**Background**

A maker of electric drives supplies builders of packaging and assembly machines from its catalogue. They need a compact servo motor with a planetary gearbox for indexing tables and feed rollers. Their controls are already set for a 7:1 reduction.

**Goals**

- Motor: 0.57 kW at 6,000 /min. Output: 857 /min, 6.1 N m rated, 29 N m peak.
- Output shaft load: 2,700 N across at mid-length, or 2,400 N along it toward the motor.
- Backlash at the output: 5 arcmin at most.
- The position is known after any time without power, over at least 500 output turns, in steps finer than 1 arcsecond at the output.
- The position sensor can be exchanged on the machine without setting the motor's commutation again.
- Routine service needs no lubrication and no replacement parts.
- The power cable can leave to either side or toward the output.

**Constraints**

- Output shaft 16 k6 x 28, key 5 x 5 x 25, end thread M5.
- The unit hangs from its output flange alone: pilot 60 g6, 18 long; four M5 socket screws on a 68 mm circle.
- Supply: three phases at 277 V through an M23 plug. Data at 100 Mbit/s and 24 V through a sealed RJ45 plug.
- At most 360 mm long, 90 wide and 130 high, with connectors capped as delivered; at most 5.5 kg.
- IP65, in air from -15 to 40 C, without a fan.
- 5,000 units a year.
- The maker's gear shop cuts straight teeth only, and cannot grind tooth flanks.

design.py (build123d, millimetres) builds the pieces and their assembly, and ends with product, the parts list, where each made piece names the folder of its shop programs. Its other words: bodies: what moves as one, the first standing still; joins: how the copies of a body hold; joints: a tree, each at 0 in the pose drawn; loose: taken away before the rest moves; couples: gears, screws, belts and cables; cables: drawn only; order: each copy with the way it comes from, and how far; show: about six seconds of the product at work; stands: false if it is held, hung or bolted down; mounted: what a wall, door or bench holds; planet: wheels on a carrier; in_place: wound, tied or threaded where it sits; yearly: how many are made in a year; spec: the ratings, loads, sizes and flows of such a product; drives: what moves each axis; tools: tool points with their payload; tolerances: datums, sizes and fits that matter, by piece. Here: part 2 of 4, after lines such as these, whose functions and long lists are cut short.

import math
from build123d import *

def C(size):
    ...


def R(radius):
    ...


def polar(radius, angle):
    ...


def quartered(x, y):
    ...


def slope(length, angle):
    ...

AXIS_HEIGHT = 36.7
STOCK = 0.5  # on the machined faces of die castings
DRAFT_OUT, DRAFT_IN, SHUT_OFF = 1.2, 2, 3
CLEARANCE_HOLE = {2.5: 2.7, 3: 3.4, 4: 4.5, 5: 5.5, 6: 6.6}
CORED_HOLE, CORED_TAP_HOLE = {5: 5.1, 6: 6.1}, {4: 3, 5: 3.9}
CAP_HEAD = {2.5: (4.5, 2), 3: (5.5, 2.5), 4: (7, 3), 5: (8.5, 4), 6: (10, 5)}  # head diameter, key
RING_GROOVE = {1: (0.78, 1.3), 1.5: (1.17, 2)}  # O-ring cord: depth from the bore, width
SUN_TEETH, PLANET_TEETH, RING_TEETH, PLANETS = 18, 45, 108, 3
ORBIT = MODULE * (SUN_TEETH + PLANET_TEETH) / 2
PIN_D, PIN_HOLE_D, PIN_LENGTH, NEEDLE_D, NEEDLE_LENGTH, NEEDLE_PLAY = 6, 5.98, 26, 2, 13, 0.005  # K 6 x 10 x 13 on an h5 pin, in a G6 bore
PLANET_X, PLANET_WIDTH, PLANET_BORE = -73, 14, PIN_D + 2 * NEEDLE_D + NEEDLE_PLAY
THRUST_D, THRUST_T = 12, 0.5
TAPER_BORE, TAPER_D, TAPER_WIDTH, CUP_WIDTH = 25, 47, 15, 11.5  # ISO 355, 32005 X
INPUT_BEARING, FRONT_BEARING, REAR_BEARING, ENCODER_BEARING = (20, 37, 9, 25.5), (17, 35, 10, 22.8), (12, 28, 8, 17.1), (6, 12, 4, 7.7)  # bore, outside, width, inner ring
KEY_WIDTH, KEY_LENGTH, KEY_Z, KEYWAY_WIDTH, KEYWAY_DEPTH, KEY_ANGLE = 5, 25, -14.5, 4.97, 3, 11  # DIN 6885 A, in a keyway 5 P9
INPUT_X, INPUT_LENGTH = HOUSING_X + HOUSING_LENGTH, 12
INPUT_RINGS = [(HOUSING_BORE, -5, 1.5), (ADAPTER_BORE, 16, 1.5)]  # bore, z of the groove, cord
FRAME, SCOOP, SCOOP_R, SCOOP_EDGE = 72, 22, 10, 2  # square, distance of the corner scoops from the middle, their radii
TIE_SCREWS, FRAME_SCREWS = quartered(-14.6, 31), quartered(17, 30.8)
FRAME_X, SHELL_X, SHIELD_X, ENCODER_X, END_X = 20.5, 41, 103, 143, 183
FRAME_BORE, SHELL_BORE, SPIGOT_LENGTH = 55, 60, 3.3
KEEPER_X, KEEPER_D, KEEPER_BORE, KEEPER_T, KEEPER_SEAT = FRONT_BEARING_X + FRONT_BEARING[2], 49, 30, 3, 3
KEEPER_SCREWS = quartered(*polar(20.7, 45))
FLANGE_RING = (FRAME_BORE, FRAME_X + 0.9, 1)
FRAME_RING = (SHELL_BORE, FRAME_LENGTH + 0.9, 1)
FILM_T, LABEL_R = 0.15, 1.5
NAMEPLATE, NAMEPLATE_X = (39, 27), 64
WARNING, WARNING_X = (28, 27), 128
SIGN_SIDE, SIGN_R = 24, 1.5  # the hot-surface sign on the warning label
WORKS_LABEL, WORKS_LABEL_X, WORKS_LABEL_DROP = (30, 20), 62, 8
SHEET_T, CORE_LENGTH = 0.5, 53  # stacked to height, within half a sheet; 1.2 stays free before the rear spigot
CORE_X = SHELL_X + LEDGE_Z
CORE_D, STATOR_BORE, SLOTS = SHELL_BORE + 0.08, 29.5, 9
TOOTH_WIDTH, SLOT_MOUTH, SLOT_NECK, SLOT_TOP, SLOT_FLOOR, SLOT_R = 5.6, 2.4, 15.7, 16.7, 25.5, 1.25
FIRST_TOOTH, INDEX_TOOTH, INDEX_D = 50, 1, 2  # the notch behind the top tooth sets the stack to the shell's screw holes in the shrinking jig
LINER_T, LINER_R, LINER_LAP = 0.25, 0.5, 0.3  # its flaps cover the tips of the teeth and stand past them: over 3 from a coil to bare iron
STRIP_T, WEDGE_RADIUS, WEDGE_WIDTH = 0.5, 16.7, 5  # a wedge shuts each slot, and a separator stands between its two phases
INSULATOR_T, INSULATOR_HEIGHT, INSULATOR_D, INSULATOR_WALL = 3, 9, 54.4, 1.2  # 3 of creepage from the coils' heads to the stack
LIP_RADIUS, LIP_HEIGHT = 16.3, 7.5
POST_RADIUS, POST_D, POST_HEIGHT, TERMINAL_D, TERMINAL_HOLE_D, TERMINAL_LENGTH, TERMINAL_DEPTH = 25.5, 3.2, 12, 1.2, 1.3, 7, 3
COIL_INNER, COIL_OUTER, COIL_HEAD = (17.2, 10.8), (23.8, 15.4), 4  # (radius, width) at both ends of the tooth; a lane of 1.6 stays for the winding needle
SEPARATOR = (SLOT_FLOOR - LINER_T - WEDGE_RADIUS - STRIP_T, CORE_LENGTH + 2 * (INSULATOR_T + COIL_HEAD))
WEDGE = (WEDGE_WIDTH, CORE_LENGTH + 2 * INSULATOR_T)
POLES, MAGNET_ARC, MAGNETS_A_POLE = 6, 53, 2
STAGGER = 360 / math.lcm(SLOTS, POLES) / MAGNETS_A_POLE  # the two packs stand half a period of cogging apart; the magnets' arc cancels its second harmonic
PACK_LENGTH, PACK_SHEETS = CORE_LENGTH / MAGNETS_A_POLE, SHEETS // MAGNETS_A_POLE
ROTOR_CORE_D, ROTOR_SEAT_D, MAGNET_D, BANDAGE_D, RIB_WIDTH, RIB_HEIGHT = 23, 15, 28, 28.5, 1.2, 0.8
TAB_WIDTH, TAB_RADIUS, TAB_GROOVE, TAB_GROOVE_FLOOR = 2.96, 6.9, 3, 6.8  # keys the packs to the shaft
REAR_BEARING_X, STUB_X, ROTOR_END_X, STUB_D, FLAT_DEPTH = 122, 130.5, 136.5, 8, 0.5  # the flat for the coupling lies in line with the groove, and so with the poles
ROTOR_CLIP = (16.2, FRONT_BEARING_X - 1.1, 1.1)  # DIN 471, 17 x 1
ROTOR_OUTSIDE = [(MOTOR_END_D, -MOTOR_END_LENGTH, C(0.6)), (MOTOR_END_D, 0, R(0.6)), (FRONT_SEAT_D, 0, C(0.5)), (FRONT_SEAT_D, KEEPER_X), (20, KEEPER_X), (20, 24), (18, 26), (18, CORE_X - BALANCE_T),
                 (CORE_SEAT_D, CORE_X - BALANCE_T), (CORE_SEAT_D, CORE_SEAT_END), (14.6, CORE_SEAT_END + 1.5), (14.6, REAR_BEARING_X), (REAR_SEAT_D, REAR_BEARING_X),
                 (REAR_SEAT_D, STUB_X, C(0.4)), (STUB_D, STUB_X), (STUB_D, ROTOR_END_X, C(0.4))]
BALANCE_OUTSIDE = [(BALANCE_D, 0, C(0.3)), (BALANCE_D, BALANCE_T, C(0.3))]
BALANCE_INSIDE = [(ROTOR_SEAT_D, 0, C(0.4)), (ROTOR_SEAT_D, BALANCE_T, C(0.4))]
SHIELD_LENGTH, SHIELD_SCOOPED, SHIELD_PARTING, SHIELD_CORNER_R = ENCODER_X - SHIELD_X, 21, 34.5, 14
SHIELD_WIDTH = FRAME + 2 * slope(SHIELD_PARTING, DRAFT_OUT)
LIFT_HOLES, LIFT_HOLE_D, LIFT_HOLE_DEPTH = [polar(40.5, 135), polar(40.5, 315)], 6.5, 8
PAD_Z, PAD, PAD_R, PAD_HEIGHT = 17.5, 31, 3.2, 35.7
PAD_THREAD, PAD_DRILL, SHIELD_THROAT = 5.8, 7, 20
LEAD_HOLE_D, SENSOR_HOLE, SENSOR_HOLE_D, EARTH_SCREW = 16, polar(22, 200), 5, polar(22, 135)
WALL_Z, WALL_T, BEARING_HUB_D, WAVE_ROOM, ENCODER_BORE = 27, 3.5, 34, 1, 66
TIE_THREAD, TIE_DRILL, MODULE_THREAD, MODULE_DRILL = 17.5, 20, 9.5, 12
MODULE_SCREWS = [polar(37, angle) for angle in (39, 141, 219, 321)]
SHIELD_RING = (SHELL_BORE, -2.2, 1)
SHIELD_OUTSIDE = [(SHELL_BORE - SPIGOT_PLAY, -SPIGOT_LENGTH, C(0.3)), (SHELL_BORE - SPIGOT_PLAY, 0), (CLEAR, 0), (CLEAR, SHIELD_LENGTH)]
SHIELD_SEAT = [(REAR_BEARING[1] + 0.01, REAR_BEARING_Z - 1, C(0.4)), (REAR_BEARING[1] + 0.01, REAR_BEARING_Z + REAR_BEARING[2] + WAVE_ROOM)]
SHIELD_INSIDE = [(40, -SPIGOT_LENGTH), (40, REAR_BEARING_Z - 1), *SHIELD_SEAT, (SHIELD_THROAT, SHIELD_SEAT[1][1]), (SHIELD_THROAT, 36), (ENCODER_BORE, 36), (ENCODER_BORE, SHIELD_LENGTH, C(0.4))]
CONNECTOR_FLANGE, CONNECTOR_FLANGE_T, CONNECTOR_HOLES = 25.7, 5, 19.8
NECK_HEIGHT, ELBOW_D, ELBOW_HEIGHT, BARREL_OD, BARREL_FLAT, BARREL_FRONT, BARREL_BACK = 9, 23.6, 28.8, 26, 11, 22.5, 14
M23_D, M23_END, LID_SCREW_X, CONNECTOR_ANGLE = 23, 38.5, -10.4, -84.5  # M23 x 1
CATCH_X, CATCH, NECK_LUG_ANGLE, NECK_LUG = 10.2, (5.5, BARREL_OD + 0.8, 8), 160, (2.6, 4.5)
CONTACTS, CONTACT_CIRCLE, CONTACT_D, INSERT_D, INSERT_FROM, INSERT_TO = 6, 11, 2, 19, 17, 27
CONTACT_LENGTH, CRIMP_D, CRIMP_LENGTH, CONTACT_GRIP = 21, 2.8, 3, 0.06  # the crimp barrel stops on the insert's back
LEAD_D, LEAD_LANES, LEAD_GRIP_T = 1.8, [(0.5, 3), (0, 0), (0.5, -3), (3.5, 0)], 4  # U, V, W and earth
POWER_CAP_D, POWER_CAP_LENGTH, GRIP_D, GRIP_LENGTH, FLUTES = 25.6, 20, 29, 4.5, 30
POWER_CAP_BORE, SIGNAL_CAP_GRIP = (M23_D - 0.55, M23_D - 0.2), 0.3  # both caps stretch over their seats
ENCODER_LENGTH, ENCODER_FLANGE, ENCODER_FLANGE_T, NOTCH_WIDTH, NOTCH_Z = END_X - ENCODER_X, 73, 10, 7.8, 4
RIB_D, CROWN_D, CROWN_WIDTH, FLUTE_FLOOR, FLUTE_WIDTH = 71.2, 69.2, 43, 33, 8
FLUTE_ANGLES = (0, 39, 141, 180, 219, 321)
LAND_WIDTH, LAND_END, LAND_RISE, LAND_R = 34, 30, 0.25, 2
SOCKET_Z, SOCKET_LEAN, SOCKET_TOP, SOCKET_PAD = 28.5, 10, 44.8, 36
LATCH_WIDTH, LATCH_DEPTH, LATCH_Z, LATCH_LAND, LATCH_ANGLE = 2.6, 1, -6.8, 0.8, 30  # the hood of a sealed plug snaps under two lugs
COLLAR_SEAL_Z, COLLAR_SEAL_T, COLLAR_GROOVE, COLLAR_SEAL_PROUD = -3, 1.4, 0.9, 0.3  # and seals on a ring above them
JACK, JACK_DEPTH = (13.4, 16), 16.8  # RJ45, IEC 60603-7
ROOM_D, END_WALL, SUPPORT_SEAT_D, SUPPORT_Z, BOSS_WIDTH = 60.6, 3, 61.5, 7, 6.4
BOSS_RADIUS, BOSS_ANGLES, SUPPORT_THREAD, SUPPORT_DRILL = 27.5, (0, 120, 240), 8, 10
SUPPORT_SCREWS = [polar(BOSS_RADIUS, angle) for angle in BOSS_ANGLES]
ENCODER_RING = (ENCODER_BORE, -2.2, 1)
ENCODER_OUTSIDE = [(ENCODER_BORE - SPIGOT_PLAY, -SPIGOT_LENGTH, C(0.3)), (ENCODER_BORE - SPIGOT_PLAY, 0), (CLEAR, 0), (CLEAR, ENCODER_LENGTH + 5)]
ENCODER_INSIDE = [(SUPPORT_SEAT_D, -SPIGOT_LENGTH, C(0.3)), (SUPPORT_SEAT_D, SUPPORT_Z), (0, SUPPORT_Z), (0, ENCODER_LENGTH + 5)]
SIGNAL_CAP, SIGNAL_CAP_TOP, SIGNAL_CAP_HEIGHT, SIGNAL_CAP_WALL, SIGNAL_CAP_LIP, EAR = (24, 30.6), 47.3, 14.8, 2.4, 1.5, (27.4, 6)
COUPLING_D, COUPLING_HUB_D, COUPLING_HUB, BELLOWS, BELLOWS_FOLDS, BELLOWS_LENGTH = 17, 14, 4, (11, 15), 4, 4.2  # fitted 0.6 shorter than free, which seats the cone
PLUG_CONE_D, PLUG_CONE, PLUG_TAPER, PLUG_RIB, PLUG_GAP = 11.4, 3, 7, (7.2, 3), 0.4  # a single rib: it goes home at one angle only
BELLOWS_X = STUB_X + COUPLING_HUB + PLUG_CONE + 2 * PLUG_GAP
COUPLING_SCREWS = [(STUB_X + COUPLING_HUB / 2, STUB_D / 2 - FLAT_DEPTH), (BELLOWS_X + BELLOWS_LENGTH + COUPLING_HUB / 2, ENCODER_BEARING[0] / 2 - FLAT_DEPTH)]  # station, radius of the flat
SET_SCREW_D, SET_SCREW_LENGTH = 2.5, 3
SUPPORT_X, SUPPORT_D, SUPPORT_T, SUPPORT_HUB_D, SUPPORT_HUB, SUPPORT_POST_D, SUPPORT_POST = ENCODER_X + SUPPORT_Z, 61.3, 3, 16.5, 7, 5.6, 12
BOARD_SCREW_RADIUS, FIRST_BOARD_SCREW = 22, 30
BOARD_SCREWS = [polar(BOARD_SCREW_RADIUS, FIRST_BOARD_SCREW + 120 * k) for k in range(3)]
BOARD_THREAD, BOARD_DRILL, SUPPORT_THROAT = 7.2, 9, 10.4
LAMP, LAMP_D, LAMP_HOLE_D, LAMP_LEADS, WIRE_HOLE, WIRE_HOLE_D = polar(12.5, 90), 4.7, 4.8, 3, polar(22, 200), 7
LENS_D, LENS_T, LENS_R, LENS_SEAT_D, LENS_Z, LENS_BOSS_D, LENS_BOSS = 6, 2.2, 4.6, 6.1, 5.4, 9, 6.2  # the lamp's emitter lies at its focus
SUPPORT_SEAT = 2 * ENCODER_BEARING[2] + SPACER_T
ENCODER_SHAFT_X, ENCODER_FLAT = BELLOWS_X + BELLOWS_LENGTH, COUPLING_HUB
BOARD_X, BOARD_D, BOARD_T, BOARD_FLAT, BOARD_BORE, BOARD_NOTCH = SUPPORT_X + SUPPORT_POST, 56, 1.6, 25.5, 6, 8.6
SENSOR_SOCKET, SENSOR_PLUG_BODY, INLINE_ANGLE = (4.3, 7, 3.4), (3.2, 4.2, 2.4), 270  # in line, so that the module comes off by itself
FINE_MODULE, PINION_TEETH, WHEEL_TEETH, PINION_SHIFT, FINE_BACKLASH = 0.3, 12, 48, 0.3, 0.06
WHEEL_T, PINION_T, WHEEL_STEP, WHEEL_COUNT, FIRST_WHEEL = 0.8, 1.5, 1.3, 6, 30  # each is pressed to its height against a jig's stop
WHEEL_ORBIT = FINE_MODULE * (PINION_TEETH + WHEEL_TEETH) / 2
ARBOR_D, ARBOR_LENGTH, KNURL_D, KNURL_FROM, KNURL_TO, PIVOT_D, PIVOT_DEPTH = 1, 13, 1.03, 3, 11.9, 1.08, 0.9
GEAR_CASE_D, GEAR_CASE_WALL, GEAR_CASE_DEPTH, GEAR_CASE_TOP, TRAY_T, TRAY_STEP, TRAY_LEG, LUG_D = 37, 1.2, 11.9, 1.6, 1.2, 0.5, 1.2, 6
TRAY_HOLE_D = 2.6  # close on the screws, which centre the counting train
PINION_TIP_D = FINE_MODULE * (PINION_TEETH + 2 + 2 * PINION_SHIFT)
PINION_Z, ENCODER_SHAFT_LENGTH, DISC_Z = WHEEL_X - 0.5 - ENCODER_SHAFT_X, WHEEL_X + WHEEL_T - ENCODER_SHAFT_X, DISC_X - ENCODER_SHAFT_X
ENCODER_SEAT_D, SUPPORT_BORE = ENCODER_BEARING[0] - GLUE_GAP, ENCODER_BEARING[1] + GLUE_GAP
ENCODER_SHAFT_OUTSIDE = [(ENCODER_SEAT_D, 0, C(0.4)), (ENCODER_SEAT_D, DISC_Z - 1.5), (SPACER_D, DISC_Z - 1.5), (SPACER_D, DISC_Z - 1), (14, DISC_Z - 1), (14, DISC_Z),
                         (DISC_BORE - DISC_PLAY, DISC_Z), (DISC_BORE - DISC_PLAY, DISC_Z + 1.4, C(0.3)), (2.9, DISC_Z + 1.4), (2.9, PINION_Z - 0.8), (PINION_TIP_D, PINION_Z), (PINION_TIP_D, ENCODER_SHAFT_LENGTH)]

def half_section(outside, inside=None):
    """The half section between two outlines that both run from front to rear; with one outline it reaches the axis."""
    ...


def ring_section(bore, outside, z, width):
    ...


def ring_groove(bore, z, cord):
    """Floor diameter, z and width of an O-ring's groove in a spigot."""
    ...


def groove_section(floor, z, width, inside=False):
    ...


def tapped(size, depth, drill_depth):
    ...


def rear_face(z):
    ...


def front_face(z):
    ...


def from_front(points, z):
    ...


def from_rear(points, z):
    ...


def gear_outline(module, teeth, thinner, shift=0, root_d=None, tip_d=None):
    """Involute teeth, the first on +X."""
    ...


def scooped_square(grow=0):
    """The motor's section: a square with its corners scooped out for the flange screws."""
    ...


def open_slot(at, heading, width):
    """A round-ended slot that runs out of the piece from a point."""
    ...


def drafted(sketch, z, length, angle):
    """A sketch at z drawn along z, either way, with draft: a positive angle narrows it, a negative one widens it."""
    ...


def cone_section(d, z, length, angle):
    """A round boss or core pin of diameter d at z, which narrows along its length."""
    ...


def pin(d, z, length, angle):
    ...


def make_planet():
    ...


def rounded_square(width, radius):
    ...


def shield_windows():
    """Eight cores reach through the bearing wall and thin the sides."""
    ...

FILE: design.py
def rear_shield_casting():
    front, rear, hub = -SPIGOT_LENGTH - STOCK, SHIELD_LENGTH + STOCK, SHIELD_SEAT[0][1] - STOCK
    with BuildPart() as part:
        add(drafted(scooped_square(slope(SHIELD_SCOOPED, DRAFT_OUT)), SHIELD_SCOOPED, -SHIELD_SCOOPED - STOCK, DRAFT_OUT))
        add(drafted(rounded_square(SHIELD_WIDTH, SHIELD_CORNER_R), SHIELD_PARTING, SHIELD_SCOOPED - SHIELD_PARTING, DRAFT_OUT))
        add(drafted(rounded_square(SHIELD_WIDTH, SHIELD_CORNER_R), SHIELD_PARTING, rear - SHIELD_PARTING, 3))
        revolve(cone_section(SHELL_BORE + 1.2, -STOCK, -SPIGOT_LENGTH, 4), Axis.Z)
        revolve(half_section([(55.6, front), (54.4, WALL_Z, R(1)), (BEARING_HUB_D + 0.6, WALL_Z, R(1)), (BEARING_HUB_D, hub), (27.2, hub), (26.4, WALL_Z + STOCK), (SHIELD_THROAT - 0.4, WALL_Z + STOCK),
                              (SHIELD_THROAT - 0.7, WALL_Z + WALL_T), (64.4, WALL_Z + WALL_T, R(1.5)), (65.2, rear)]), Axis.Z, mode=Mode.SUBTRACT)  # winding room, bearing wall, coupling room
        with Locations(EARTH_SCREW):
            add(pin(7, WALL_Z + WALL_T, 4.5, 3))
        with Locations(*LIFT_HOLES):
            add(pin(LIFT_HOLE_D, SHIELD_SCOOPED, LIFT_HOLE_DEPTH, 3), mode=Mode.SUBTRACT)
        with Locations(*TIE_SCREWS):
            add(pin(CORED_TAP_HOLE[5], -STOCK, TIE_THREAD, DRAFT_IN), mode=Mode.SUBTRACT)
        with Locations(*MODULE_SCREWS):
            add(pin(CORED_TAP_HOLE[4], rear, -MODULE_DRILL, DRAFT_IN), mode=Mode.SUBTRACT)
        with Locations(*quartered(16.3, 31)):  # cored beside the scoops and in the corners
            add(pin(5, -STOCK, SHIELD_SCOOPED, DRAFT_IN), mode=Mode.SUBTRACT)
        with BuildSketch(mode=Mode.PRIVATE) as pockets:
            for sx, sy in quartered(1, 1):
                SlotCenterPoint(*(((22.8 * sx, 31.3 * sy), (28 * sx, 30.4 * sy)) if sx == sy else ((19.8 * sx, 32 * sy), (22 * sx, 31.8 * sy))), 4.4)
                with Locations((32.4 * sx, 17.5 * sy)):
                    Circle(2)
        add(drafted(pockets.sketch, rear, SHIELD_SCOOPED + 2.5 - rear, DRAFT_IN), mode=Mode.SUBTRACT)
        with Locations((-28, 30.4), (28, -30.4)):
            add(pin(4.2, rear, -9, 3), mode=Mode.SUBTRACT)
        add(shield_windows(), mode=Mode.SUBTRACT)
    return part.part


def pad_plane():
    """The connector's pad on the rear shield: X along the motor, Z up."""
    return Plane(origin=(0, PAD_HEIGHT, PAD_Z), x_dir=(0, 0, 1), z_dir=(0, 1, 0))


def make_rear_shield():
    with BuildPart() as part:
        add(rear_shield_casting())
        revolve(half_section(SHIELD_OUTSIDE, SHIELD_INSIDE), Axis.Z, mode=Mode.INTERSECT)
        revolve(groove_section(*ring_groove(*SHIELD_RING)), Axis.Z, mode=Mode.SUBTRACT)
        with Locations(*from_front(TIE_SCREWS, 0)):
            add(tapped(5, TIE_THREAD, TIE_DRILL), mode=Mode.SUBTRACT)
        with Locations(*from_rear(MODULE_SCREWS, SHIELD_LENGTH)):
            add(tapped(4, MODULE_THREAD, MODULE_DRILL), mode=Mode.SUBTRACT)
        with Locations(SENSOR_HOLE):
            Hole(SENSOR_HOLE_D / 2)
        with Locations(EARTH_SCREW):
            Hole(1.5)
        with BuildSketch(pad_plane()):
            RectangleRounded(PAD, PAD, PAD_R)
        extrude(amount=3, mode=Mode.SUBTRACT)
        with Locations(pad_plane()):
            Hole(LEAD_HOLE_D / 2, 12)
            with GridLocations(CONNECTOR_HOLES, CONNECTOR_HOLES, 2, 2):
                add(tapped(3, PAD_THREAD, PAD_DRILL), mode=Mode.SUBTRACT)
    return part.part


def make_bearing_keeper():
    with BuildPart() as part:
        with BuildSketch():
            Circle(KEEPER_D / 2)
            Circle(KEEPER_BORE / 2, mode=Mode.SUBTRACT)
        extrude(amount=KEEPER_T)
        with Locations(*KEEPER_SCREWS):
            Hole(1.5)
    return part.part


def make_label(size):
    with BuildPart() as part:
        with BuildSketch():
            RectangleRounded(*size, LABEL_R)
        extrude(amount=FILM_T)
    return part.part


def make_nameplate():
    return make_label(NAMEPLATE)


def make_warning_label():
    return make_label(WARNING)


def make_warning_sign():
    """The hot-surface sign, ISO 7010-W017: a yellow triangle with openings, through which the label's black shows as a bar and three waves."""
    half, height = SIGN_SIDE / 2, slope(SIGN_SIDE / 2, 60)
    wave = [(0.6 * math.sin(math.radians(30 * k)), k / 2 - 5) for k in range(13)]
    with BuildPart() as part:
        with BuildSketch() as sketch:
            Polygon((-half, -height / 2), (half, -height / 2), (0, height / 2), align=None)
            fillet(sketch.vertices(), SIGN_R)
            with Locations((0, -7.2)):
                Rectangle(13, 1.6, mode=Mode.SUBTRACT)
            for x in (-3.3, 0, 3.3):
                Polygon(*[(x + sway + 0.7, y) for sway, y in wave], *[(x + sway - 0.7, y) for sway, y in wave[::-1]], align=None, mode=Mode.SUBTRACT)
        extrude(amount=FILM_T)
    return part.part


def make_works_label():
    return make_label(WORKS_LABEL)


# ---------------------------------------------------------------- stator and rotor


def slot_half_width(radius):
    return slope(radius, 180 / SLOTS) - TOOTH_WIDTH / 2 / math.cos(math.pi / SLOTS)


def slot_corners():
    """One slot about +X, from its mouth round the floor and back: (x, y, corner radius)."""
    side = [(STATOR_BORE / 2 - 1, SLOT_MOUTH / 2, 0), (SLOT_NECK, SLOT_MOUTH / 2, 0.3), (SLOT_TOP, slot_half_width(SLOT_TOP), 0.3), (SLOT_FLOOR, slot_half_width(SLOT_FLOOR), SLOT_R)]
    return [(x, -y, r) for x, y, r in side] + side[::-1]


def slotted_disc(outside):
    """The stator's section, with its first tooth on +X."""
    with BuildSketch() as slot:
        Polygon(*[corner[:2] for corner in slot_corners()], align=None)
        for x, y, radius in slot_corners()[1:-1]:
            fillet(slot.vertices().sort_by_distance((x, y, 0))[0], radius)
    with BuildSketch() as sketch:
        Circle(outside / 2)
        Circle(STATOR_BORE / 2, mode=Mode.SUBTRACT)
        with PolarLocations(0, SLOTS, 180 / SLOTS):
            add(slot.sketch, mode=Mode.SUBTRACT)
    return sketch.sketch


def stator_section():
    with BuildSketch() as sketch:
        add(slotted_disc(CORE_D))
        with Locations(polar(CORE_D / 2, 360 * INDEX_TOOTH / SLOTS)):
            Circle(INDEX_D / 2, mode=Mode.SUBTRACT)
    return sketch.sketch


def make_stator_lamination():
    with BuildPart() as part:
        extrude(stator_section(), amount=SHEET_T)
    return part.part


def make_end_insulator():
    with BuildPart() as part:
        extrude(slotted_disc(INSULATOR_D), amount=INSULATOR_T)
        Cylinder(STATOR_BORE / 2 + 0.6, 2 * INSULATOR_T, mode=Mode.SUBTRACT)
        rise, bore = slope(INSULATOR_HEIGHT - INSULATOR_T, 1), INSULATOR_D - 2 * INSULATOR_WALL
        revolve(half_section([(INSULATOR_D, INSULATOR_T), (INSULATOR_D - 2 * rise, INSULATOR_HEIGHT)], [(bore, INSULATOR_T), (bore + 2 * rise, INSULATOR_HEIGHT)]), Axis.Z)
        with BuildSketch(mode=Mode.PRIVATE) as lips:
            with PolarLocations(LIP_RADIUS, SLOTS):
                RectangleRounded(1.2, TOOTH_WIDTH, 0.3)
        add(drafted(lips.sketch, INSULATOR_T, LIP_HEIGHT - INSULATOR_T, 1))
        with PolarLocations(POST_RADIUS, SLOTS):
            add(pin(POST_D, INSULATOR_T, POST_HEIGHT - INSULATOR_T, 1))
        with Locations(rear_face(POST_HEIGHT)), PolarLocations(POST_RADIUS, SLOTS):
            Hole(TERMINAL_HOLE_D / 2, TERMINAL_DEPTH)
    return part.part


def liner_corners():
    """One side of a liner's outer face: the corner at the floor, the corner under the tooth's tip, and the flap's edge."""
    floor, top, neck = (Vector(y, SLOT_FLOOR - x) for x, y, _ in slot_corners()[4:7])
    return [floor, top, neck + (neck - top).normalized() * LINER_LAP]


def make_slot_liner():
    """Folded film: its floor lies on z = 0, its length along Y."""
    side = liner_corners()
    corners = [Vector(-corner.X, corner.Y) for corner in side[::-1]] + side
    with BuildPart() as part:
        with BuildSketch(Plane.XZ):
            with BuildLine():
                FilletPolyline(*corners, radius=[LINER_R, SLOT_R, SLOT_R, LINER_R])
                offset(amount=LINER_T, side=Side.LEFT)
            make_face()
        extrude(amount=CORE_LENGTH / 2 + INSULATOR_T, both=True)
    return part.part


def make_slot_wedge():
    return make_block(*WEDGE, STRIP_T)


def make_phase_separator():
    return make_block(*SEPARATOR, STRIP_T)


def make_coil():
    length = CORE_LENGTH + 2 * INSULATOR_T
    with BuildPart() as part:
        for radius, width in (COIL_INNER, COIL_OUTER):
            with BuildSketch(Plane.YZ.offset(radius)):
                RectangleRounded(width, length + 2 * COIL_HEAD, (width - TOOTH_WIDTH) / 2)
        loft(ruled=True)
        with BuildSketch(Plane.YZ):
            RectangleRounded(TOOTH_WIDTH + 2 * LINER_T, length, 0.2)
        extrude(amount=SLOT_FLOOR, mode=Mode.SUBTRACT)
    return part.part


def make_motor_shaft():
    with BuildPart() as part:
        revolve(half_section(ROTOR_OUTSIDE), Axis.Z)
        revolve(groove_section(*ROTOR_CLIP), Axis.Z, mode=Mode.SUBTRACT)
        with BuildSketch(Plane.YZ.offset(TAB_GROOVE_FLOOR)):
            with Locations((0, (CORE_X + REAR_BEARING_X) / 2)):
                SlotCenterToCenter(REAR_BEARING_X - CORE_X, TAB_GROOVE, rotation=90)
        extrude(amount=TAB_GROOVE, mode=Mode.SUBTRACT)
        with Locations((STUB_D / 2 - FLAT_DEPTH, 0, STUB_X + FLAT_DEPTH)):
            Box(STUB_D, STUB_D, STUB_D, align=(Align.MIN, Align.CENTER, Align.MIN), mode=Mode.SUBTRACT)
    return part.part


def make_balancing_ring():
    return make_turned(BALANCE_OUTSIDE, BALANCE_INSIDE)


def rotor_section():
    """A ring with a rib between each two magnets. Its tab lies half the stagger off a pole, so that the pack that is turned over stands the whole stagger off the other."""
    with BuildSketch() as sketch:
        Circle(ROTOR_CORE_D / 2)
        with PolarLocations(ROTOR_CORE_D / 2, POLES, 180 / POLES + STAGGER / 2):
            RectangleRounded(2 * RIB_HEIGHT, RIB_WIDTH, 0.3)
        Circle(ROTOR_SEAT_D / 2, mode=Mode.SUBTRACT)
        with Locations((TAB_RADIUS, 0)):
            RectangleRounded(2, TAB_WIDTH, 0.25, align=(Align.MIN, Align.CENTER))
    return sketch.sketch


def make_rotor_lamination():
    with BuildPart() as part:
        extrude(rotor_section(), amount=SHEET_T)
    return part.part


def make_magnet():
    with BuildPart() as part:
        revolve(Rot(0, 0, -MAGNET_ARC / 2) * ring_section(ROTOR_CORE_D + 0.04, MAGNET_D, 0, PACK_LENGTH), Axis.Z, MAGNET_ARC)
    return part.part


# ---------------------------------------------------------------- encoder


def socket_plane(height):
    """Square to the signal socket, at a height over the axis: X along the motor, Y toward the socket's round end."""
    return Plane(origin=(*polar(height, 90 - SOCKET_LEAN), SOCKET_Z), x_dir=(0, 0, 1), z_dir=(*polar(1, 90 - SOCKET_LEAN), 0))


def socket_outline(inset=0):
    """The signal cap seen from above: square at one end, narrower and round at the other."""
    half, end = SIGNAL_CAP[0] / 2 - inset, SIGNAL_CAP[1] / 2 - inset
    with BuildSketch() as sketch:
        Polygon((-half, -end), (half, -end), (half, 3), (half - 2, end), (2 - half, end), (-half, 3), align=None)
        fillet(sketch.vertices().group_by(Axis.Y)[-1], 7 - inset)
        fillet(sketch.vertices().group_by(Axis.Y)[0], max(2.2 - inset, 1.2))
    return sketch.sketch


def socket_boss():
    with BuildPart() as part:
        with Locations(socket_plane(SOCKET_PAD)):
            add(drafted(socket_outline(SIGNAL_CAP_WALL + 0.1), 0, -7, -1.5))
    return part.part


def encoder_housing_casting():
    front, barrel = -SPIGOT_LENGTH - STOCK, ENCODER_LENGTH - ENCODER_FLANGE_T
    with BuildPart() as part:
        with BuildPart():
            revolve(half_section([(RIB_D, ENCODER_FLANGE_T), (RIB_D - 2 * slope(barrel, 1), ENCODER_LENGTH, R(1.5))]), Axis.Z)
            with BuildPart(mode=Mode.SUBTRACT):  # the barrel is lower on top and underneath
                with BuildSketch(mode=Mode.PRIVATE) as band:
                    Rectangle(CROWN_WIDTH, 2 * RIB_D)
                add(drafted(band.sketch, ENCODER_FLANGE_T, barrel, -1))
                revolve(half_section([(CROWN_D, ENCODER_FLANGE_T), (CROWN_D - 2 * slope(barrel, 1), ENCODER_LENGTH, R(1.2))]), Axis.Z, mode=Mode.SUBTRACT)
            with BuildPart():  # the land round the socket
                with BuildSketch(Plane.ZX):
                    Trapezoid(LAND_WIDTH, LAND_END, 90 - DRAFT_OUT, rotation=-90, align=(Align.CENTER, Align.MIN))
                    fillet(vertices().group_by(Axis.X)[-1], LAND_R)
                extrude(amount=RIB_D)
                revolve(cone_section(CROWN_D + 2 * LAND_RISE, ENCODER_FLANGE_T, barrel, 1), Axis.Z, mode=Mode.INTERSECT)
            with BuildSketch(mode=Mode.PRIVATE) as flutes:
                with Locations(*[Rot(0, 0, angle) * Pos(FLUTE_FLOOR + 3, 0) for angle in FLUTE_ANGLES]):
                    RectangleRounded(6, FLUTE_WIDTH, 1)
            add(drafted(flutes.sketch, ENCODER_FLANGE_T, barrel, -1), mode=Mode.SUBTRACT)
        add(drafted(rounded_square(ENCODER_FLANGE, SHIELD_CORNER_R), -STOCK, ENCODER_FLANGE_T + STOCK, DRAFT_IN))
        revolve(cone_section(ENCODER_BORE + 1.2, -STOCK, -SPIGOT_LENGTH, 4), Axis.Z)
        for screw in MODULE_SCREWS:
            add(drafted(open_slot(screw, 0 if screw[0] > 0 else 180, NOTCH_WIDTH - 0.4), NOTCH_Z, ENCODER_FLANGE_T - NOTCH_Z, -DRAFT_IN), mode=Mode.SUBTRACT)
        with BuildSketch(mode=Mode.PRIVATE) as pockets:  # cored corners
            for sx, sy in quartered(1, 1):
                SlotCenterPoint((22 * sx, 31.2 * sy), (25.5 * sx, 30.8 * sy), 4)
        add(drafted(pockets.sketch, -STOCK, 7, 4), mode=Mode.SUBTRACT)
        add(socket_boss())
        with BuildPart(mode=Mode.SUBTRACT):  # the room, with three ribs for the encoder's support
            revolve(half_section([(ROOM_D, front), (ROOM_D - 2 * slope(ENCODER_LENGTH, 1.5), ENCODER_LENGTH - END_WALL, R(1))]), Axis.Z)
            for screw, angle in zip(SUPPORT_SCREWS, BOSS_ANGLES):
                add(drafted(open_slot(screw, angle, BOSS_WIDTH), SUPPORT_Z - STOCK, ENCODER_LENGTH, -1.3), mode=Mode.SUBTRACT)
        with BuildSketch(mode=Mode.PRIVATE) as jack:
            RectangleRounded(*JACK, 1)
        with Locations(socket_plane(SOCKET_TOP - JACK_DEPTH - 1)):
            add(drafted(jack.sketch, 0, JACK_DEPTH, -1.5), mode=Mode.SUBTRACT)
    return part.part


def make_encoder_housing():
    with BuildPart() as part:
        add(encoder_housing_casting())
        revolve(half_section(ENCODER_OUTSIDE, ENCODER_INSIDE), Axis.Z, mode=Mode.INTERSECT)
        revolve(groove_section(*ring_groove(*ENCODER_RING)), Axis.Z, mode=Mode.SUBTRACT)
        with Locations(*from_rear(MODULE_SCREWS, NOTCH_Z)):
            Hole(CLEARANCE_HOLE[4] / 2, NOTCH_Z)
        with Locations(*from_front(SUPPORT_SCREWS, SUPPORT_Z)):
            add(tapped(3, SUPPORT_THREAD, SUPPORT_DRILL), mode=Mode.SUBTRACT)
    return part.part


def encoder_support_casting():
    floor = SUPPORT_HUB - SUPPORT_SEAT
    with BuildPart() as part:
        revolve(cone_section(SUPPORT_D, 0, -SUPPORT_T, 3), Axis.Z)
        revolve(half_section([(SUPPORT_HUB_D + 0.6, 0), (SUPPORT_HUB_D, SUPPORT_HUB)]), Axis.Z)
        with Locations(*BOARD_SCREWS):
            add(pin(SUPPORT_POST_D, SUPPORT_POST, -SUPPORT_POST, -1.5))
        with Locations(LAMP):
            add(pin(LENS_BOSS_D, LENS_BOSS, -LENS_BOSS, -2))
            add(pin(LAMP_HOLE_D - 0.3, LENS_BOSS, STOCK - LENS_BOSS, 4), mode=Mode.SUBTRACT)
        revolve(half_section([(SUPPORT_THROAT - 0.5, -SUPPORT_T), (SUPPORT_THROAT - 0.3, floor + 0.3), (ENCODER_BEARING[1] - 1, floor + 0.3), (ENCODER_BEARING[1] - 0.4, SUPPORT_HUB)]), Axis.Z, mode=Mode.SUBTRACT)
        with Locations(WIRE_HOLE):
            add(pin(WIRE_HOLE_D, -SUPPORT_T, SUPPORT_T, 4), mode=Mode.SUBTRACT)
        with Locations(*SUPPORT_SCREWS):
            add(pin(CLEARANCE_HOLE[3] + 0.3, -SUPPORT_T, SUPPORT_T, 3), mode=Mode.SUBTRACT)
    return part.part


def make_encoder_support():
    with BuildPart() as part:
        add(encoder_support_casting())
        with Locations(rear_face(SUPPORT_HUB)):
            CounterBoreHole(SUPPORT_THROAT / 2, SUPPORT_BORE / 2, SUPPORT_SEAT)
        with Locations((*LAMP, LENS_BOSS)):
            CounterBoreHole(LAMP_HOLE_D / 2, LENS_SEAT_D / 2, LENS_BOSS - LENS_Z)
        with Locations(*from_rear(BOARD_SCREWS, SUPPORT_POST)):
            add(tapped(2.5, BOARD_THREAD, BOARD_DRILL), mode=Mode.SUBTRACT)
    return part.part

def make_encoder_shaft():
    with BuildPart() as part:
        revolve(half_section(ENCODER_SHAFT_OUTSIDE), Axis.Z)
        with BuildSketch(rear_face(PINION_Z - 1)):
            Circle(PINION_TIP_D)
            add(gear_outline(FINE_MODULE, PINION_TEETH, FINE_BACKLASH / 2, PINION_SHIFT, tip_d=PINION_TIP_D + 0.02), mode=Mode.SUBTRACT)
        extrude(amount=2 * PINION_T, mode=Mode.SUBTRACT)
        with Locations((ENCODER_BEARING[0] / 2 - FLAT_DEPTH, 0, 0)):
            Box(STUB_D, STUB_D, ENCODER_FLAT, align=(Align.MIN, Align.CENTER, Align.MIN), mode=Mode.SUBTRACT)
    return part.part


def counting_train():
    """Each counting wheel's centre, and the angle at which its teeth mesh with the pinion before it. They wind round the shaft like a stair."""
    train, last, turned = [], (0, 0), 0
    for k in range(WHEEL_COUNT):
        centre = polar(WHEEL_ORBIT, FIRST_WHEEL + 360 * k / WHEEL_COUNT)
        line = math.degrees(math.atan2(centre[1] - last[1], centre[0] - last[0]))
        turned = line + 180 + (180 - (turned - line) * PINION_TEETH) / WHEEL_TEETH
        train.append((centre, turned))
        last = centre
    return train


def make_counting_wheel():
    with BuildPart() as part:
        extrude(gear_outline(FINE_MODULE, WHEEL_TEETH, FINE_BACKLASH / 2, -PINION_SHIFT), amount=WHEEL_T, dir=(0, 0, 1))
        extrude(Pos(0, 0, WHEEL_T) * gear_outline(FINE_MODULE, PINION_TEETH, FINE_BACKLASH / 2, PINION_SHIFT), amount=PINION_T, dir=(0, 0, 1))
        Hole(ARBOR_D / 2)
    return part.part


def gear_case_outline():
    with BuildSketch() as sketch:
        Circle(GEAR_CASE_D / 2)
        with PolarLocations(BOARD_SCREW_RADIUS - 3, 3, FIRST_BOARD_SCREW):
            SlotCenterToCenter(6, LUG_D)
    return sketch.sketch


def make_gear_tray():
    with BuildPart() as part:
        extrude(gear_case_outline(), amount=-TRAY_T)
        revolve(cone_section(GEAR_CASE_D - 2 * GEAR_CASE_WALL - 0.1, 0, TRAY_STEP, 10), Axis.Z)
        with Locations(*BOARD_SCREWS):
            add(pin(LUG_D - 0.8, -TRAY_T, -TRAY_LEG, 2))
            Hole(TRAY_HOLE_D / 2)
        Hole(BOARD_BORE / 2)
        with Locations(rear_face(TRAY_STEP)), PolarLocations(WHEEL_ORBIT, WHEEL_COUNT, FIRST_WHEEL):
            Hole(PIVOT_D / 2, PIVOT_DEPTH)
    return part.part


def make_gear_cover():
    height, bore = GEAR_CASE_DEPTH + GEAR_CASE_TOP, GEAR_CASE_D - 2 * GEAR_CASE_WALL
    with BuildPart() as part:
        extrude(gear_case_outline(), amount=GEAR_CASE_TOP)
        revolve(half_section([(GEAR_CASE_D, GEAR_CASE_TOP), (GEAR_CASE_D - 2 * slope(height, 1), height, R(1.2))]), Axis.Z)
        revolve(half_section([(bore, 0), (bore - 2 * slope(height, 1), GEAR_CASE_DEPTH, R(0.4))]), Axis.Z, mode=Mode.SUBTRACT)
        with Locations(*BOARD_SCREWS):
            Hole(CLEARANCE_HOLE[2.5] / 2)
        with Locations(front_face(GEAR_CASE_DEPTH)), PolarLocations(WHEEL_ORBIT, WHEEL_COUNT, -FIRST_WHEEL):
            Hole(PIVOT_D / 2, PIVOT_DEPTH)
    return part.part


def board_outline():
    with BuildSketch() as sketch:
        Circle(BOARD_D / 2)
        with Locations((0, BOARD_FLAT)):
            Rectangle(BOARD_D, BOARD_D, align=(Align.CENTER, Align.MIN), mode=Mode.SUBTRACT)
        for screw, angle in zip(SUPPORT_SCREWS, BOSS_ANGLES):
            add(open_slot(screw, angle, BOARD_NOTCH), mode=Mode.SUBTRACT)
        Circle(BOARD_BORE / 2, mode=Mode.SUBTRACT)
    return sketch.sketch


def make_encoder_board():
    with BuildPart() as part:
        extrude(board_outline(), amount=BOARD_T)
        with Locations(*BOARD_SCREWS):
            Hole(CLEARANCE_HOLE[2.5] / 2)
    return part.part


# ---------------------------------------------------------------- connector caps


def make_signal_cap():
    """Its top lies on z = 0; the skirt grips the socket's collar, and the ears cover its latch lugs."""
    with BuildPart() as part:
        extrude(socket_outline(), amount=-SIGNAL_CAP_LIP)
        add(drafted(socket_outline(0.6), -SIGNAL_CAP_LIP, SIGNAL_CAP_LIP - SIGNAL_CAP_HEIGHT, 1))
        with BuildSketch(mode=Mode.PRIVATE) as ears:
            RectangleRounded(*EAR, 0.6)
        add(drafted(ears.sketch, 0, 1.5 - SIGNAL_CAP_HEIGHT, 1))
        add(drafted(socket_outline(SIGNAL_CAP_WALL + 2 * SIGNAL_CAP_GRIP), -2, -SIGNAL_CAP_HEIGHT, -1.5), mode=Mode.SUBTRACT)
        with BuildSketch(mode=Mode.PRIVATE) as lugs:
            RectangleRounded(SIGNAL_CAP[0] - 2 * (SIGNAL_CAP_WALL + SIGNAL_CAP_GRIP - LATCH_DEPTH) + 0.2, LATCH_WIDTH + 0.2, 0.3)
        add(drafted(lugs.sketch, -2, -SIGNAL_CAP_HEIGHT, -1), mode=Mode.SUBTRACT)
        with Locations(Location((0, 0, -SIGNAL_CAP_TOP), (0, 90, 0))):  # saddles the encoder's barrel
            Cylinder(CROWN_D / 2 + LAND_RISE, 2 * EAR[0], mode=Mode.SUBTRACT)
    return part.part


def make_power_cap():
    """Its closed end lies on z = 0; it is pushed over the M23 thread."""
    with BuildPart() as part:
        revolve(half_section([(GRIP_D - 0.2, 0, C(0.3)), (GRIP_D, GRIP_LENGTH), (POWER_CAP_D + 0.2, GRIP_LENGTH), (POWER_CAP_D - 0.2, POWER_CAP_LENGTH)],
                             [(0, 0), (0, 1.8), (POWER_CAP_BORE[0], 1.8, R(0.6)), (POWER_CAP_BORE[1], POWER_CAP_LENGTH, C(0.5))]), Axis.Z)
        with PolarLocations(GRIP_D / 2 + 0.25, FLUTES):
            add(pin(2, 0, GRIP_LENGTH, 1), mode=Mode.SUBTRACT)
        for d in (12, 20):
            revolve(ring_section(d - 1, d + 1, 0, 0.3), Axis.Z, mode=Mode.SUBTRACT)
    return part.part


# ---------------------------------------------------------------- bought parts


def make_turned(outside, inside=None):
    with BuildPart() as part:
        revolve(half_section(outside, inside), Axis.Z)
    return part.part


def make_ring(bore, outside, width):
    with BuildPart() as part:
        revolve(ring_section(bore, outside, 0, width), Axis.Z)
    return part.part


def make_cap_screw(size, length, head_height=None, head=None):
    (head_d, key), height = head or CAP_HEAD[size], head_height or size
    with BuildPart() as part:
        revolve(half_section([(size, -length, C(0.12 * size)), (size, 0), (head_d, 0), (head_d, height, C(0.09 * size))]), Axis.Z)
        with BuildSketch(rear_face(height)):
            RegularPolygon(key / 2, 6, major_radius=False)
        extrude(amount=-0.55 * height, mode=Mode.SUBTRACT)
    return part.part


def make_torx_screw(outline, top):
    with BuildPart() as part:
        revolve(half_section(outline), Axis.Z)
        with BuildSketch(rear_face(top)):
            Circle(0.95)
            with PolarLocations(1.05, 6):
                Circle(0.35)
        extrude(amount=-1.2, mode=Mode.SUBTRACT)
    return part.part


def make_set_screw(size, length):
    with BuildPart() as part:
        revolve(half_section([(size, -length, C(0.12 * size)), (size, 0)]), Axis.Z)
        with BuildSketch():
            RegularPolygon(size / 4, 6, major_radius=False)
        extrude(amount=-0.4 * length, mode=Mode.SUBTRACT)
    return part.part


def make_key():
    with BuildPart() as part:
        with BuildSketch():
            SlotOverall(KEY_LENGTH, KEY_WIDTH)
        extrude(amount=KEY_WIDTH)
        chamfer(part.edges().filter_by(Plane.XY), 0.3)
    return part.part


def make_o_ring(bore, cord):
    with BuildPart() as part:
        Torus((bore + cord) / 2, cord / 2)
    return part.part


def make_lip_seal(shaft, bore, width):
    """Its closed back lies on z = 0, with the dust lip."""
    return make_turned([(bore, 0, C(0.4)), (bore, width, C(0.4)), (bore - 2.6, width), (bore - 2.6, 1.4), (shaft + 3.6, 1.4), (shaft + 4.4, width - 0.8)],
                       [(shaft, 0), (shaft, 0.5), (shaft + 1.6, 1.4), (shaft, width - 2.2), (shaft, width - 1.8), (shaft + 1.2, width - 0.8)])


def make_inner_ring(bore, _, width, shoulder):
    race = [(shoulder, 0.3 * width), (shoulder - 1.2, 0.4 * width), (shoulder - 1.2, 0.6 * width), (shoulder, 0.7 * width)]
    return make_turned([(shoulder, 0), *race, (shoulder, width)], [(bore, 0, C(0.3)), (bore, width, C(0.3))])


def make_outer_ring(bore, outside, width, shoulder):
    """With its balls and seals as one ring, which stands a little back from the faces."""
    rim = outside - (shoulder - bore)
    balls = [(shoulder + 0.04, 0.3 * width), (shoulder - 1.16, 0.4 * width), (shoulder - 1.16, 0.6 * width), (shoulder + 0.04, 0.7 * width)]
    return make_turned([(outside, 0, C(0.3)), (outside, width, C(0.3))], [(rim, 0), (rim, 0.3), (shoulder + 0.04, 0.3), *balls, (shoulder + 0.04, width - 0.3), (rim, width - 0.3), (rim, width)])


def make_taper_cup():
    return make_turned([(TAPER_D, 0, C(0.6)), (TAPER_D, CUP_WIDTH, C(0.3))], [(38, 0), (38 + 2 * slope(CUP_WIDTH, 16), CUP_WIDTH)])


def make_taper_cone():
    """With its rollers; z = 0 is the back of its cup."""
    with BuildPart() as part:
        revolve(half_section([(31.5, 0), (31.5, 1.2), (30.2, 1.5), (34.6, 11.9), (38, 11.2), (38, TAPER_WIDTH)], [(TAPER_BORE, 0, C(0.3)), (TAPER_BORE, TAPER_WIDTH, C(0.6))]), Axis.Z)
        with PolarLocations(0, 20), Locations(Location((17.19, 0, 1.3), (0, 14, 0))):
            Cone(2.1, 2.45, 10, align=(Align.CENTER, Align.CENTER, Align.MIN))
    return part.part


def make_needle_cage():
    with BuildPart() as part:
        for z in (0, NEEDLE_LENGTH - 1.5):
            revolve(ring_section(PIN_D + 0.4, PLANET_BORE - 0.4, z, 1.5), Axis.Z)
        with BuildSketch(rear_face(1.5)):
            with PolarLocations((PLANET_BORE + PIN_D) / 4, 10):
                Circle(NEEDLE_D / 2)
        extrude(amount=NEEDLE_LENGTH - 3)
    return part.part


def make_circlip(groove, band, thickness, inside=False):
    """DIN 471 on a shaft, DIN 472 in a bore, with its lugs."""
    way = -1 if inside else 1
    with BuildPart() as part:
        with BuildSketch():
            Circle(max(groove / 2, groove / 2 + way * band))
            Circle(min(groove / 2, groove / 2 + way * band), mode=Mode.SUBTRACT)
            with PolarLocations(groove / 2 + way * 2.3, 2, -16, 32, endpoint=True):
                Circle(1.9)
                Circle(0.85, mode=Mode.SUBTRACT)
            Polygon((0, 0), polar(groove, -7), polar(groove, 7), align=None, mode=Mode.SUBTRACT)
        extrude(amount=thickness)
    return part.part


def make_wave_washer(bore, outside, thickness, room):
    reach = outside / 2 + 0.2
    wave = [(x, (room + 0.1 - thickness) * (2 * x / outside) ** 2) for x in (-reach, 0, reach)]
    with BuildPart() as part:
        with BuildSketch(Plane.XZ):
            with BuildLine():
                ThreePointArc(*wave)
                ThreePointArc(*[(x, z + thickness) for x, z in wave])
                for x, z in wave[::2]:
                    Line((x, z), (x, z + thickness))
            make_face()
        extrude(amount=reach, both=True)
        revolve(ring_section(bore, outside, -1, room + 2), Axis.Z, mode=Mode.INTERSECT)
    return part.part


def plug_cone(length):
    with BuildSketch() as sketch:
        Circle(PLUG_CONE_D / 2)
        Rectangle(*PLUG_RIB, align=(Align.MIN, Align.CENTER))
    return drafted(sketch.sketch, STUB_X + COUPLING_HUB, length, PLUG_TAPER)


def set_screw_hole(x):
    with BuildPart() as hole:
        with BuildSketch(Plane.YZ):
            with Locations((0, x)):
                Circle(SET_SCREW_D / 2)
        extrude(amount=COUPLING_D)
    return hole.part


def make_coupling_hub():
    """The half that stays on the motor; z is the station."""
    with BuildPart() as part:
        revolve(half_section([(COUPLING_D, STUB_X, C(0.3)), (COUPLING_D, STUB_X + COUPLING_HUB, C(0.3))]), Axis.Z)
        add(plug_cone(PLUG_CONE))
        with Locations(front_face(STUB_X)):
            CounterSinkHole(STUB_D / 2, STUB_D / 2 + 0.4, counter_sink_angle=90)
        add(set_screw_hole(COUPLING_SCREWS[0][0]), mode=Mode.SUBTRACT)
    return part.part


def make_coupling():
    """The half that comes off with the encoder: socket, steel bellows and hub; z is the station."""
    mouth, floor, end = STUB_X + COUPLING_HUB + PLUG_GAP, BELLOWS_X - PLUG_GAP, ENCODER_SHAFT_X + COUPLING_HUB
    folds = [(BELLOWS[k % 2], BELLOWS_X + BELLOWS_LENGTH * k / (2 * BELLOWS_FOLDS)) for k in range(2 * BELLOWS_FOLDS + 1)]
    with BuildPart() as part:
        revolve(half_section([(COUPLING_D, mouth, C(0.3)), (COUPLING_D, BELLOWS_X, C(0.3)), *folds, (COUPLING_HUB_D, ENCODER_SHAFT_X), (COUPLING_HUB_D, end, C(0.3))],
                             [(STUB_D, mouth), (STUB_D, floor), (BELLOWS[0] - 0.8, floor), *[(d - 0.8, z) for d, z in folds], (ENCODER_BEARING[0], ENCODER_SHAFT_X), (ENCODER_BEARING[0], end, C(0.3))]), Axis.Z)
        add(plug_cone(PLUG_CONE + PLUG_GAP), mode=Mode.SUBTRACT)
        add(set_screw_hole(COUPLING_SCREWS[1][0]), mode=Mode.SUBTRACT)
    return part.part


def make_block(length, width, height):
    with BuildPart() as part:
        Box(length, width, height, align=(Align.CENTER, Align.CENTER, Align.MIN))
    return part.part


def make_earth_lug():
    with BuildPart() as part:
        with BuildSketch():
            Circle(3)
            Rectangle(3, 8, align=(Align.CENTER, Align.MAX))
            Circle(1.6, mode=Mode.SUBTRACT)
        extrude(amount=0.6)
        with Locations(Location((0, -6.2, 1.4), (90, 0, 0))):
            Cylinder(1.3, 3.6)
    return part.part


def make_grommet(waist, wall):
    bore, rim = waist - 2, waist + 2
    return make_turned([(rim, -1, R(0.5)), (rim, 0), (waist, 0), (waist, wall), (rim, wall), (rim, wall + 1, R(0.5))], [(bore, -1, R(0.5)), (bore, wall + 1, R(0.5))])


def make_lead_grip():
    """Holds the four power leads, so that the swivel doesn't pull on their terminals."""
    with BuildPart() as part:
        revolve(half_section([(LEAD_HOLE_D + 0.3, -LEAD_GRIP_T, C(0.6)), (LEAD_HOLE_D + 0.3, 0)]), Axis.Z)
        with Locations(*LEAD_LANES):
            Hole(LEAD_D / 2)
    return part.part


def make_arbor():
    knurl = [(ARBOR_D, KNURL_FROM), (KNURL_D, KNURL_FROM), (KNURL_D, KNURL_TO), (ARBOR_D, KNURL_TO)]
    return make_turned([(ARBOR_D, 0, C(0.15)), *knurl, (ARBOR_D, ARBOR_LENGTH, C(0.15))])


def make_sensor_socket():
    """It lies on z = 0, and is open toward -Y."""
    with BuildPart() as part:
        add(make_block(*SENSOR_SOCKET))
        with Locations(PLUGGED):
            add(make_block(*SENSOR_PLUG_BODY), mode=Mode.SUBTRACT)
    return part.part


def make_lamp():
    """A TO-46 can, whose flange bears on z = 0."""
    with BuildPart() as part:
        revolve(half_section([(5.4, -0.3), (5.4, 0), (LAMP_D, 0), (LAMP_D, 2.7, R(0.3))]), Axis.Z)
        with BuildSketch():
            with GridLocations(2.5, 0, 2, 1):
                Circle(0.225)
        extrude(amount=-LAMP_LEADS)
    return part.part


def make_lens():
    with BuildPart() as part:
        Cylinder(LENS_D / 2, LENS_T, align=(Align.CENTER, Align.CENTER, Align.MIN))
        with Locations((0, 0, LENS_T - LENS_R)):
            Sphere(LENS_R, mode=Mode.INTERSECT)
    return part.part


def collar_band(proud):
    with BuildSketch(rear_face(COLLAR_SEAL_Z)) as sketch:
        add(socket_outline(SIGNAL_CAP_WALL + SIGNAL_CAP_GRIP - proud))
        add(socket_outline(SIGNAL_CAP_WALL + SIGNAL_CAP_GRIP + COLLAR_GROOVE), mode=Mode.SUBTRACT)
    return sketch.sketch


def make_signal_socket():
    """Its top lies on z = 0, and its collar bears on the housing's pad; the mouth takes an RJ45 plug, 11.7 x 6.9 with its latch."""
    side, ramp = SIGNAL_CAP[0] / 2 - SIGNAL_CAP_WALL - SIGNAL_CAP_GRIP, slope(LATCH_DEPTH, 90 - LATCH_ANGLE)
    lug = [(side + LATCH_DEPTH, LATCH_Z), (side + LATCH_DEPTH, LATCH_Z + LATCH_LAND), (side, LATCH_Z + LATCH_LAND + ramp)]
    with BuildPart() as part:
        extrude(socket_outline(SIGNAL_CAP_WALL + SIGNAL_CAP_GRIP), amount=SOCKET_PAD - SOCKET_TOP, dir=(0, 0, 1))
        chamfer(part.edges().group_by(Axis.Z)[-1], 0.5)
        extrude(collar_band(1), amount=COLLAR_SEAL_T, dir=(0, 0, 1), mode=Mode.SUBTRACT)
        with BuildSketch(Plane.XZ):
            Polygon(*lug, *[(-x, z) for x, z in lug[::-1]], align=None)
        extrude(amount=LATCH_WIDTH / 2, both=True)
        with BuildSketch():
            RectangleRounded(*JACK, 1)
        extrude(amount=-JACK_DEPTH)
        with BuildSketch():
            with Locations((-1.5, 0)):
                Rectangle(6.9, 11.9)
            with Locations((3, 0)):
                Rectangle(3.2, 6.2)
        extrude(amount=-13, mode=Mode.SUBTRACT)
    return part.part


def make_socket_seal():
    with BuildPart() as part:
        extrude(collar_band(COLLAR_SEAL_PROUD), amount=COLLAR_SEAL_T, dir=(0, 0, 1))
        fillet(part.faces().sort_by(Axis.Z)[0].outer_wire().edges() + part.faces().sort_by(Axis.Z)[-1].outer_wire().edges(), 0.6)
    return part.part


def make_connector_base():
    with BuildPart() as part:
        extrude(rounded_square(CONNECTOR_FLANGE, 2.5), amount=NECK_HEIGHT - 0.2)
        revolve(half_section([(38, 0), (38, 3.2), (ELBOW_D, NECK_HEIGHT - 0.2)]), Axis.Z, mode=Mode.INTERSECT)
        extrude(rounded_square(CONNECTOR_FLANGE, 2.5), amount=CONNECTOR_FLANGE_T)
        with BuildSketch():
            with PolarLocations(ELBOW_D / 2, 1, NECK_LUG_ANGLE):
                Rectangle(*NECK_LUG)
        extrude(amount=NECK_HEIGHT - 0.2)
        with Locations(rear_face(NECK_HEIGHT)), GridLocations(CONNECTOR_HOLES, CONNECTOR_HOLES, 2, 2):
            CounterBoreHole(1.6, 3.1, NECK_HEIGHT - CONNECTOR_FLANGE_T)
        revolve(half_section([(20, CONNECTOR_FLANGE_T), (20, 14, C(0.5))]), Axis.Z)  # the swivel's collar
        Hole(LEAD_HOLE_D / 2)
        revolve(ring_section(17.6, 21.6, 0, RING_GROOVE[1.5][0]), Axis.Z, mode=Mode.SUBTRACT)
    return part.part


def barrel_plane(x):
    return Plane(origin=(x, 0, ELBOW_HEIGHT), x_dir=(0, 1, 0), z_dir=(1, 0, 0))


def connector_body():
    """Elbow and lid as one: an upright neck, and a barrel with a flat crown whose back end is round."""
    radius, crown = BARREL_OD / 2, BARREL_OD / 2 + 0.2
    with BuildPart() as part:
        with BuildSketch(barrel_plane(-BARREL_BACK)):
            Circle(radius)
            Polygon(polar(radius - 0.1, 40), (BARREL_FLAT / 2, crown), (-BARREL_FLAT / 2, crown), polar(radius - 0.1, 140), align=None)
        extrude(amount=BARREL_BACK + BARREL_FRONT)
        with BuildSketch():
            Ellipse(BARREL_BACK, radius + 0.2)
            Rectangle(BARREL_FRONT, 2 * BARREL_OD, align=(Align.MIN, Align.CENTER))
        extrude(amount=2 * ELBOW_HEIGHT, mode=Mode.INTERSECT)
        revolve(half_section([(ELBOW_D, NECK_HEIGHT), (ELBOW_D, NECK_HEIGHT + 6), (BARREL_OD - 0.6, ELBOW_HEIGHT)]), Axis.Z)
        with BuildSketch(rear_face(NECK_HEIGHT)):  # the spine that takes the lid's screw
            with Locations((-BARREL_BACK / 2, 0)):
                RectangleRounded(BARREL_BACK - 0.6, 12, 4)
        extrude(amount=ELBOW_HEIGHT - NECK_HEIGHT)
        with Locations((CATCH_X, 0, ELBOW_HEIGHT - 1)):  # the lid's catch on each side
            Box(*CATCH)
        with BuildSketch(barrel_plane(BARREL_FRONT)):
            Circle(M23_D / 2)
        extrude(amount=M23_END - BARREL_FRONT)
        with BuildSketch(barrel_plane(-6)):
            Circle(INSERT_D / 2)
        extrude(amount=2 * M23_END, mode=Mode.SUBTRACT)
        revolve(half_section([(20.1, NECK_HEIGHT), (20.1, 14.05), (LEAD_HOLE_D, 14.05), (LEAD_HOLE_D, ELBOW_HEIGHT)]), Axis.Z, mode=Mode.SUBTRACT)
        with Locations((LID_SCREW_X, 0, ELBOW_HEIGHT + crown)):
            CounterSinkHole(1.5, 3, 12, 90)
    return part.part


def lid_zone(gap):
    with BuildPart() as part:
        with BuildSketch(Plane.XZ):
            with Locations((0, ELBOW_HEIGHT - gap)):
                Polygon((-20, 7), (-8, 7), (-6, 5), (6, 0.5), (BARREL_FRONT, 0.5), (BARREL_FRONT, 20), (-20, 20), align=None)
        extrude(amount=BARREL_OD, both=True)
    return part.part


def make_connector_elbow():
    with BuildPart() as part:
        add(connector_body())
        add(lid_zone(0), mode=Mode.SUBTRACT)
    return part.part


def make_connector_lid():
    with BuildPart() as part:
        add(connector_body())
        add(lid_zone(0), mode=Mode.INTERSECT)
        with BuildSketch(barrel_plane(-3)):  # grip flutes
            with Locations(*[polar(BARREL_OD / 2 + lift, 90 + side * angle) for side in (1, -1) for angle, lift in ((33, 1.1), (45, 0.65), (57, 0.6))]):
                Circle(0.9)
        extrude(amount=BARREL_FRONT + 2, mode=Mode.SUBTRACT)
    return part.part


def make_contact_insert():
    with BuildPart() as part:
        revolve(half_section([(INSERT_D, 0), (INSERT_D, INSERT_TO - INSERT_FROM, C(0.5))]), Axis.Z)
        with PolarLocations(CONTACT_CIRCLE / 2, CONTACTS):
            Hole((CONTACT_D - CONTACT_GRIP) / 2)
    return part.part


def make_contact_pin():
    return make_turned([(CRIMP_D, 0, C(0.2)), (CRIMP_D, CRIMP_LENGTH), (CONTACT_D, CRIMP_LENGTH), (CONTACT_D, CONTACT_LENGTH, R(0.9))])


# ---------------------------------------------------------------- places

MOTOR = Plane(origin=(0, 0, AXIS_HEIGHT), x_dir=(0, 1, 0), z_dir=(1, 0, 0)).location
OVER = Rot(180, 0, 0)


def at(x, centre=(0, 0), angle=0):
    """A place at station x, z toward the encoder."""
    return MOTOR * Pos(*centre, x) * Rot(0, 0, angle)


def spot(place, *point):
    return [round(v, 3) for v in (place * Pos(*point)).position] if point else [round(v, 3) for v in place.position]


def way(place, *direction):
    return [round(b - a, 3) for a, b in zip(spot(place), spot(place, *direction))]


PLANET_ANGLES = [KEY_ANGLE + 360 * k / PLANETS for k in range(PLANETS)]
PLANET_CENTRES = [polar(ORBIT, angle) for angle in PLANET_ANGLES]
TOOTH_ANGLES = [FIRST_TOOTH + 360 * k / SLOTS for k in range(SLOTS)]
CORE_MIDDLE, CORE_END = CORE_X + CORE_LENGTH / 2, CORE_X + CORE_LENGTH
TERMINALS = [polar(POST_RADIUS, TOOTH_ANGLES[k]) for k in (0, 1, 2, 8)]  # U, V, W and the star point
CONNECTOR = at(SHIELD_X) * pad_plane().location
ELBOW = CONNECTOR * Rot(0, 0, CONNECTOR_ANGLE)
CONTACT_PLACES = [ELBOW * barrel_plane(INSERT_FROM - CRIMP_LENGTH).location * Pos(*polar(CONTACT_CIRCLE / 2, 360 * k / CONTACTS)) for k in range(CONTACTS)]
SOCKET = at(ENCODER_X) * socket_plane(SOCKET_TOP).location
EARTH_LUG = at(SHIELD_X + WALL_Z, EARTH_SCREW, 135) * OVER * Rot(0, 0, 164)
HEAD_X = CORE_END + INSULATOR_T + COIL_HEAD
SENSOR = at(HEAD_X, polar(18.5, TOOTH_ANGLES[4]), TOOTH_ANGLES[4])
INLINE, PLUGGED = at(SUPPORT_X - SUPPORT_T, polar(21, INLINE_ANGLE), INLINE_ANGLE) * OVER, Pos(0, -2.6, 0.5)
LAMP_PLACE = at(SUPPORT_X - SUPPORT_T, LAMP)
WARNING_PLACE = Pos(WARNING_X, -FRAME / 2 - slope(WARNING_X - SHIELD_X, DRAFT_OUT), AXIS_HEIGHT) * Rot(0, 0, -DRAFT_OUT) * Rot(90, 0, 0)
SLOT_PLACES = [at(CORE_MIDDLE, angle=angle + 180 / SLOTS) * Plane(origin=(SLOT_FLOOR, 0, 0), x_dir=(0, 1, 0), z_dir=(-1, 0, 0)).location for angle in TOOTH_ANGLES]
MAGNET_ANGLES = [360 * k / POLES + side * STAGGER / 2 for side in (1, -1) for k in range(POLES)]
RINGS = [(INPUT_X, INPUT_RINGS[0]), (INPUT_X, INPUT_RINGS[1]), (0, FLANGE_RING), (FRAME_X, FRAME_RING), (SHIELD_X, SHIELD_RING), (ENCODER_X, ENCODER_RING)]

if __name__ == "__main__":
    cup, cone, planet, needles = make_taper_cup(), make_taper_cone(), make_planet(), make_needle_cage()
    planet_pin, thrust = make_turned([(PIN_D, 0, C(0.4)), (PIN_D, PIN_LENGTH, C(0.4))]), make_ring(PIN_D + 0.1, THRUST_D, THRUST_T)
    stator_sheet, rotor_sheet, insulator, liner, coil, magnet = make_stator_lamination(), make_rotor_lamination(), make_end_insulator(), make_slot_liner(), make_coil(), make_magnet()
